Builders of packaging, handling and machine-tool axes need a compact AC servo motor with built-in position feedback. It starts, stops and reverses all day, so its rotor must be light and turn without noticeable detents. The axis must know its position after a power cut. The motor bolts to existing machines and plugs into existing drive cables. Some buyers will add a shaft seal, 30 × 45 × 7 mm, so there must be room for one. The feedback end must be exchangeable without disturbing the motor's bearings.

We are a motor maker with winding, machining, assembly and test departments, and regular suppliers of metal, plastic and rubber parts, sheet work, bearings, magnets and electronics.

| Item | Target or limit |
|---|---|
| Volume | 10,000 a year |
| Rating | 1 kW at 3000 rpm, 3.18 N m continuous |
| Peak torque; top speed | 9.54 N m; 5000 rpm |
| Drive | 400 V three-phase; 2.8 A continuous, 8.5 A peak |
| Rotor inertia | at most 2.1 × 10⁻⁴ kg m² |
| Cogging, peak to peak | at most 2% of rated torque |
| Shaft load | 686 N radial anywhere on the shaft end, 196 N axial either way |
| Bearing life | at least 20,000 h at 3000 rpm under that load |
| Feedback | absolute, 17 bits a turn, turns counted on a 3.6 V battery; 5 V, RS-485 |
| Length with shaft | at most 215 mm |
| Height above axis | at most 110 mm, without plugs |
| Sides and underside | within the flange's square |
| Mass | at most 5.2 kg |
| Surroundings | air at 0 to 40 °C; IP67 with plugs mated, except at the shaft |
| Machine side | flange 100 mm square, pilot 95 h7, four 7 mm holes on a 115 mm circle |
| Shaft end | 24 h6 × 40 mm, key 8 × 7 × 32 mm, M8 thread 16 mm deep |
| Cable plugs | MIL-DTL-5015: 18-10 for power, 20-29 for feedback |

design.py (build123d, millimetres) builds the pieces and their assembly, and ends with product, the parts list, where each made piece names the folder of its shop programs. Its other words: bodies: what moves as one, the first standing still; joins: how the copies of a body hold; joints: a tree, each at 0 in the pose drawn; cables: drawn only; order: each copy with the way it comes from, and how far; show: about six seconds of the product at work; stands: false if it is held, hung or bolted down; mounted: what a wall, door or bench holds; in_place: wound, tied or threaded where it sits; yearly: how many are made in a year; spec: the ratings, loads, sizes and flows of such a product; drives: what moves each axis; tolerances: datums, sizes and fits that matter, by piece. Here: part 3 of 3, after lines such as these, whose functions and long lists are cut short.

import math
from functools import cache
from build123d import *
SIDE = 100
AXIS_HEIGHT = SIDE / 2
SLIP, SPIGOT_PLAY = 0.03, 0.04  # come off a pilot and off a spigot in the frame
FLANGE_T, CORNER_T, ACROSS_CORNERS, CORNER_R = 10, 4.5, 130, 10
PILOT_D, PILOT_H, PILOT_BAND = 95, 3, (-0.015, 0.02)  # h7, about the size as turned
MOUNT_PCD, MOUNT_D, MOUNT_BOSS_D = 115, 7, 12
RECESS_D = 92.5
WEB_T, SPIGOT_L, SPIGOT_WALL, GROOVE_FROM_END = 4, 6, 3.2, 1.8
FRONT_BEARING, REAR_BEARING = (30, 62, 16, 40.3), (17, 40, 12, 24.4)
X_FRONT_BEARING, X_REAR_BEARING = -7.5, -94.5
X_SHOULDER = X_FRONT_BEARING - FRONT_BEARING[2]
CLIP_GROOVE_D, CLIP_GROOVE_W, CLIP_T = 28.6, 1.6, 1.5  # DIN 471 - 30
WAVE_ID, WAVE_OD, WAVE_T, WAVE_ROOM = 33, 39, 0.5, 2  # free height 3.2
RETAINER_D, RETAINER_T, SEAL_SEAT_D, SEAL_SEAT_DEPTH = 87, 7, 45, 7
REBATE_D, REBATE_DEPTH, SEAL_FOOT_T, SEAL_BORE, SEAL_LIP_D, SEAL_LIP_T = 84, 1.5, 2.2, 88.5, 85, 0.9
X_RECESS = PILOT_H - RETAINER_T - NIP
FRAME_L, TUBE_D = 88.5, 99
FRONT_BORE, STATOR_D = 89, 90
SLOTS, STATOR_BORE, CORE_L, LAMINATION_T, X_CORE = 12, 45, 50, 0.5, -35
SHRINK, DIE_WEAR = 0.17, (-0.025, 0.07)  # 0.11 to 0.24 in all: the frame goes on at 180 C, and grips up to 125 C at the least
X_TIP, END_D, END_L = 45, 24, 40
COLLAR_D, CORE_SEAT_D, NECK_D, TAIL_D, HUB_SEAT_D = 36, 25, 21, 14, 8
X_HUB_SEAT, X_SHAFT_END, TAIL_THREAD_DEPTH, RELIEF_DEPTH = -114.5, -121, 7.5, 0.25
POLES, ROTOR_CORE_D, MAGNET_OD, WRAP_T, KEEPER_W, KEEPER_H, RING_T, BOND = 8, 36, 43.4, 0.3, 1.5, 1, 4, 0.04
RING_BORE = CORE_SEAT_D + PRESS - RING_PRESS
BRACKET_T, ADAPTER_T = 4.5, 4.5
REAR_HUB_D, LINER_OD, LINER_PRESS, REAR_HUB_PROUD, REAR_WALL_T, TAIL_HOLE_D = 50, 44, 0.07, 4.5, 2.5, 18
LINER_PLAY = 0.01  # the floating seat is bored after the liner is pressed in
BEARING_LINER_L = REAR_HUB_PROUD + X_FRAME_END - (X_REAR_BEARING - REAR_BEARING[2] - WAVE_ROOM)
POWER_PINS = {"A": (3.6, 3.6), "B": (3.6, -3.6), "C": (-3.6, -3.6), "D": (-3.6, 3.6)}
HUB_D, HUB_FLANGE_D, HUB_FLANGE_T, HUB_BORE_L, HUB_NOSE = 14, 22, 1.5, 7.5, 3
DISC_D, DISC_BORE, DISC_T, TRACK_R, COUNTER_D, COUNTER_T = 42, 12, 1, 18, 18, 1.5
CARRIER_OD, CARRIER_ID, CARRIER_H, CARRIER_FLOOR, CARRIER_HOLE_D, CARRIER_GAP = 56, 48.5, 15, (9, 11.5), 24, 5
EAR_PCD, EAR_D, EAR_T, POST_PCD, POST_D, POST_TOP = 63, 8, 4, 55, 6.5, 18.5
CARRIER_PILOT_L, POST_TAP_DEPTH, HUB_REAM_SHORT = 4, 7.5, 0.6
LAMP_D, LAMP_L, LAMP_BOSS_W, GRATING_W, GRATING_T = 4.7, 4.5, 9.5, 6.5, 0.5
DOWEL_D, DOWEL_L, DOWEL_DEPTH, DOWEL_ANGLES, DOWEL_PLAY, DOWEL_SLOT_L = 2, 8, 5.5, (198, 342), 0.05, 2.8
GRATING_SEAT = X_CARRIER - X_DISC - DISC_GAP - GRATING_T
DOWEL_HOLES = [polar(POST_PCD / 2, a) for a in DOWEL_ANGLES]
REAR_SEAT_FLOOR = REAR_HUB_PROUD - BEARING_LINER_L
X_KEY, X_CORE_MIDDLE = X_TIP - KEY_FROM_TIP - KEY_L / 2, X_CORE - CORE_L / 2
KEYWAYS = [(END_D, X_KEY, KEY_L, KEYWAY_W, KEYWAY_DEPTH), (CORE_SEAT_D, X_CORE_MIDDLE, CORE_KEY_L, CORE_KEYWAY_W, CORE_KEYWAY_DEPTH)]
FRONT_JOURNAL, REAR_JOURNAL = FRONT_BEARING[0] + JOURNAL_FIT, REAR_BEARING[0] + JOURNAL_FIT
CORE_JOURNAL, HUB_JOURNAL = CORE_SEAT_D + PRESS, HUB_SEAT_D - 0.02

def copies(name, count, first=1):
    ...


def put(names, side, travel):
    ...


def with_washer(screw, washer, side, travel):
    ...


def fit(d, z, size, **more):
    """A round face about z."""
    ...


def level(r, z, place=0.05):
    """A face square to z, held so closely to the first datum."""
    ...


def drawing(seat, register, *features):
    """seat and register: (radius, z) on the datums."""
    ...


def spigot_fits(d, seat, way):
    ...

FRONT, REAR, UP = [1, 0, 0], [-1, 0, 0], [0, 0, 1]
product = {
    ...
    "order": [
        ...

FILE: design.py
        put("Earth terminal-1", UP, 30), *with_washer("Earth screw-1", "Earth lock washer-1", UP, 35),
        put("Power receptacle gasket-1", UP, 10), put(["Power receptacle-1", *copies("Power contact", len(POWER_PINS))], UP, 20),
        *[step for k in range(5, 9) for step in with_washer(f"Bonding screw-{k}", f"Toothed washer-{k}", UP, 35)],
        put("Key-1", [0, 1, 0], 10), put("Nameplate-1", UP, 5),
    ],
    # The lengths from the front bearing to the encoder add up to 0.4 at the most, which the shim takes up; the wave washer keeps 55 to 95 N.
    "tolerances": {
        "Shaft": drawing((COLLAR_D / 2 - 1, X_SHOULDER), (FRONT_JOURNAL / 2, X_FRONT_BEARING - 5),
                         fit(END_D, X_KEY, "h6", position=0.02, ra=0.8), fit(FRONT_JOURNAL, X_FRONT_BEARING - 5, "js5", ra=0.4), fit(REAR_JOURNAL, X_REAR_BEARING - 5, "js5", position=0.02, ra=0.4),
                         fit(CORE_JOURNAL, X_CORE_MIDDLE, "js5", position=0.02), fit(HUB_JOURNAL, X_HUB_SEAT - 4, "js6", position=0.02),
                         level(CLIP_GROOVE_D / 2 + 0.3, X_FRONT_BEARING + CLIP_GROOVE_W), level(NECK_D / 2 - 1, X_REAR_BEARING), level(TAIL_D / 2 - 1, X_HUB_SEAT),
                         *[{"at": [d / 2 - depth + 1, 0, middle + length / 2 - 0.015], "d": width, "size": "JS9"} for d, middle, length, width, depth in KEYWAYS]),
        "Front flange": drawing((SIDE / 2 - 1, 0), (FRONT_BEARING[1] / 2, X_FRONT_BEARING - 5),
                                fit(FRONT_BEARING[1], X_FRONT_BEARING - 5, "JS6", ra=0.8), fit(PILOT_D - 0.02, PILOT_H / 2, list(PILOT_BAND), position=0.04), *spigot_fits(FRONT_BORE, -FLANGE_T, -1),
                                level(FRONT_BEARING[1] / 2 - 1, X_SHOULDER, 0.03), level(RECESS_D / 2 - 2, X_RECESS, 0.03), level(SIDE / 2 - 2, -FLANGE_T)),
        "Bearing retainer": drawing((FRONT_BEARING[1] / 2 - 1.5, X_FRONT_BEARING - PILOT_H), (FRONT_BEARING[1] / 2 - SLIP, -RETAINER_T - 1),
                                    fit(FRONT_BEARING[1] - 2 * SLIP, -RETAINER_T - 1, "js8"), level(FRONT_BEARING[1] / 2 + 2, -RETAINER_T, 0.03), level(REBATE_D / 2 + 0.5, REBATE_DEPTH - RETAINER_T)),
        "Frame": drawing((TUBE_D / 2 - 2, -FRAME_L), (STATOR_D / 2, X_CORE_MIDDLE + FLANGE_T),
                         fit(STATOR_D, X_CORE_MIDDLE + FLANGE_T, "H7", ra=1.6), fit(FRONT_BORE, -SPIGOT_L, "H7", position=0.03, ra=1.6), level(TUBE_D / 2 - 2, 0)),
        "Rear bracket": drawing((TUBE_D / 2 - 2, 0), (LINER_OD / 2, 0),
                                fit(LINER_OD, 0, "js7"), fit(REAR_HUB_D - SLIP, -2 * BRACKET_T, "js7", position=0.03), *spigot_fits(STATOR_D, 0, 1),
                                level(WAVE_OD / 2 - 2, REAR_SEAT_FLOOR), level(TUBE_D / 2 - 4, -BRACKET_T)),
        "Bearing liner": drawing((LINER_OD / 2 - 1, 0), ((LINER_OD + LINER_PRESS) / 2, BEARING_LINER_L / 2),
                                 fit(REAR_BEARING[1] + LINER_PLAY, BEARING_LINER_L / 2, "js6", ra=0.8), fit(LINER_OD + LINER_PRESS, BEARING_LINER_L / 2, "js7")),
        "Adapter plate": drawing((REAR_HUB_D / 2 + 3, 0), (REAR_HUB_D / 2, -ADAPTER_T / 2), fit(REAR_HUB_D, -ADAPTER_T / 2, "H7"), level(REAR_HUB_D / 2 + 3, -ADAPTER_T)),
        "Optics carrier": {"general": "ISO 2768-mK", "datums": [[CARRIER_OD / 2 - 1, 0, 0], [REAR_HUB_D / 2, 0, CARRIER_PILOT_L / 2]], "features": [
            {"at": [REAR_HUB_D / 2, 0, CARRIER_PILOT_L / 2], "size": "H7"}, {"at": [GRATING_W / 2 - 0.4, -TRACK_R, GRATING_SEAT], "place": 0.05}, level(-POST_PCD / 2 - 2.5, POST_TOP),
            # The walls of the grating's pocket are cut in the same set-up as the dowel holes, and to the same position.
            *[{"at": [x, y, POST_TOP - 2], "d": DOWEL_D, "size": "H7", "position": 0.04} for x, y in DOWEL_HOLES]]},
        "Disc hub": drawing((HUB_D / 2 - 1, -HUB_BORE_L), (HUB_SEAT_D / 2, -HUB_BORE_L / 2), fit(HUB_SEAT_D, -HUB_BORE_L / 2, "H7"), level(HUB_FLANGE_D / 2 - 1, 0, 0.02)),
        "Rotor core": {"general": "ISO 2768-mK", "features": [fit(CORE_SEAT_D, CORE_L / 4, "JS7")]},
        "Stator lamination": {"general": "ISO 2768-mK", "features": [fit(STATOR_D + SHRINK, LAMINATION_T / 2, list(DIE_WEAR))]},
        "Balance ring": {"general": "ISO 2768-mK", "features": [fit(RING_BORE, RING_T / 2, "js7")]},
    },
    "show": [{"move": {"shaft": 90}, "seconds": 0.7}, {"move": {"shaft": 180}, "seconds": 0.7}, {"move": {"shaft": -180}, "seconds": 1.4}, {"move": {"shaft": 1440}, "seconds": 3.2, "steady": True}],
    "spec": {
        "size": [194, 100, 146], "volts": 400, "watts": 1000, "rpm": 3000, "celsius": [0, 40],
        "grams": 4600,
        "ip": 67,  # with both plugs mated, and not where the shaft comes out
        "mates": [["Front flange-1", f"PCD {MOUNT_PCD}"], ["Shaft-1", "M8"]],
        "loads": [{"on": "Shaft-1", "newtons": 686, "way": [0, 0, -1], "at": [X_TIP - END_L / 2, 0, AXIS_HEIGHT]}, {"on": "Shaft-1", "newtons": 196, "way": [-1, 0, 0], "at": [X_TIP, 0, AXIS_HEIGHT]},
                  {"joint": "shaft", "newton_metres": 9.54}],
    },
}
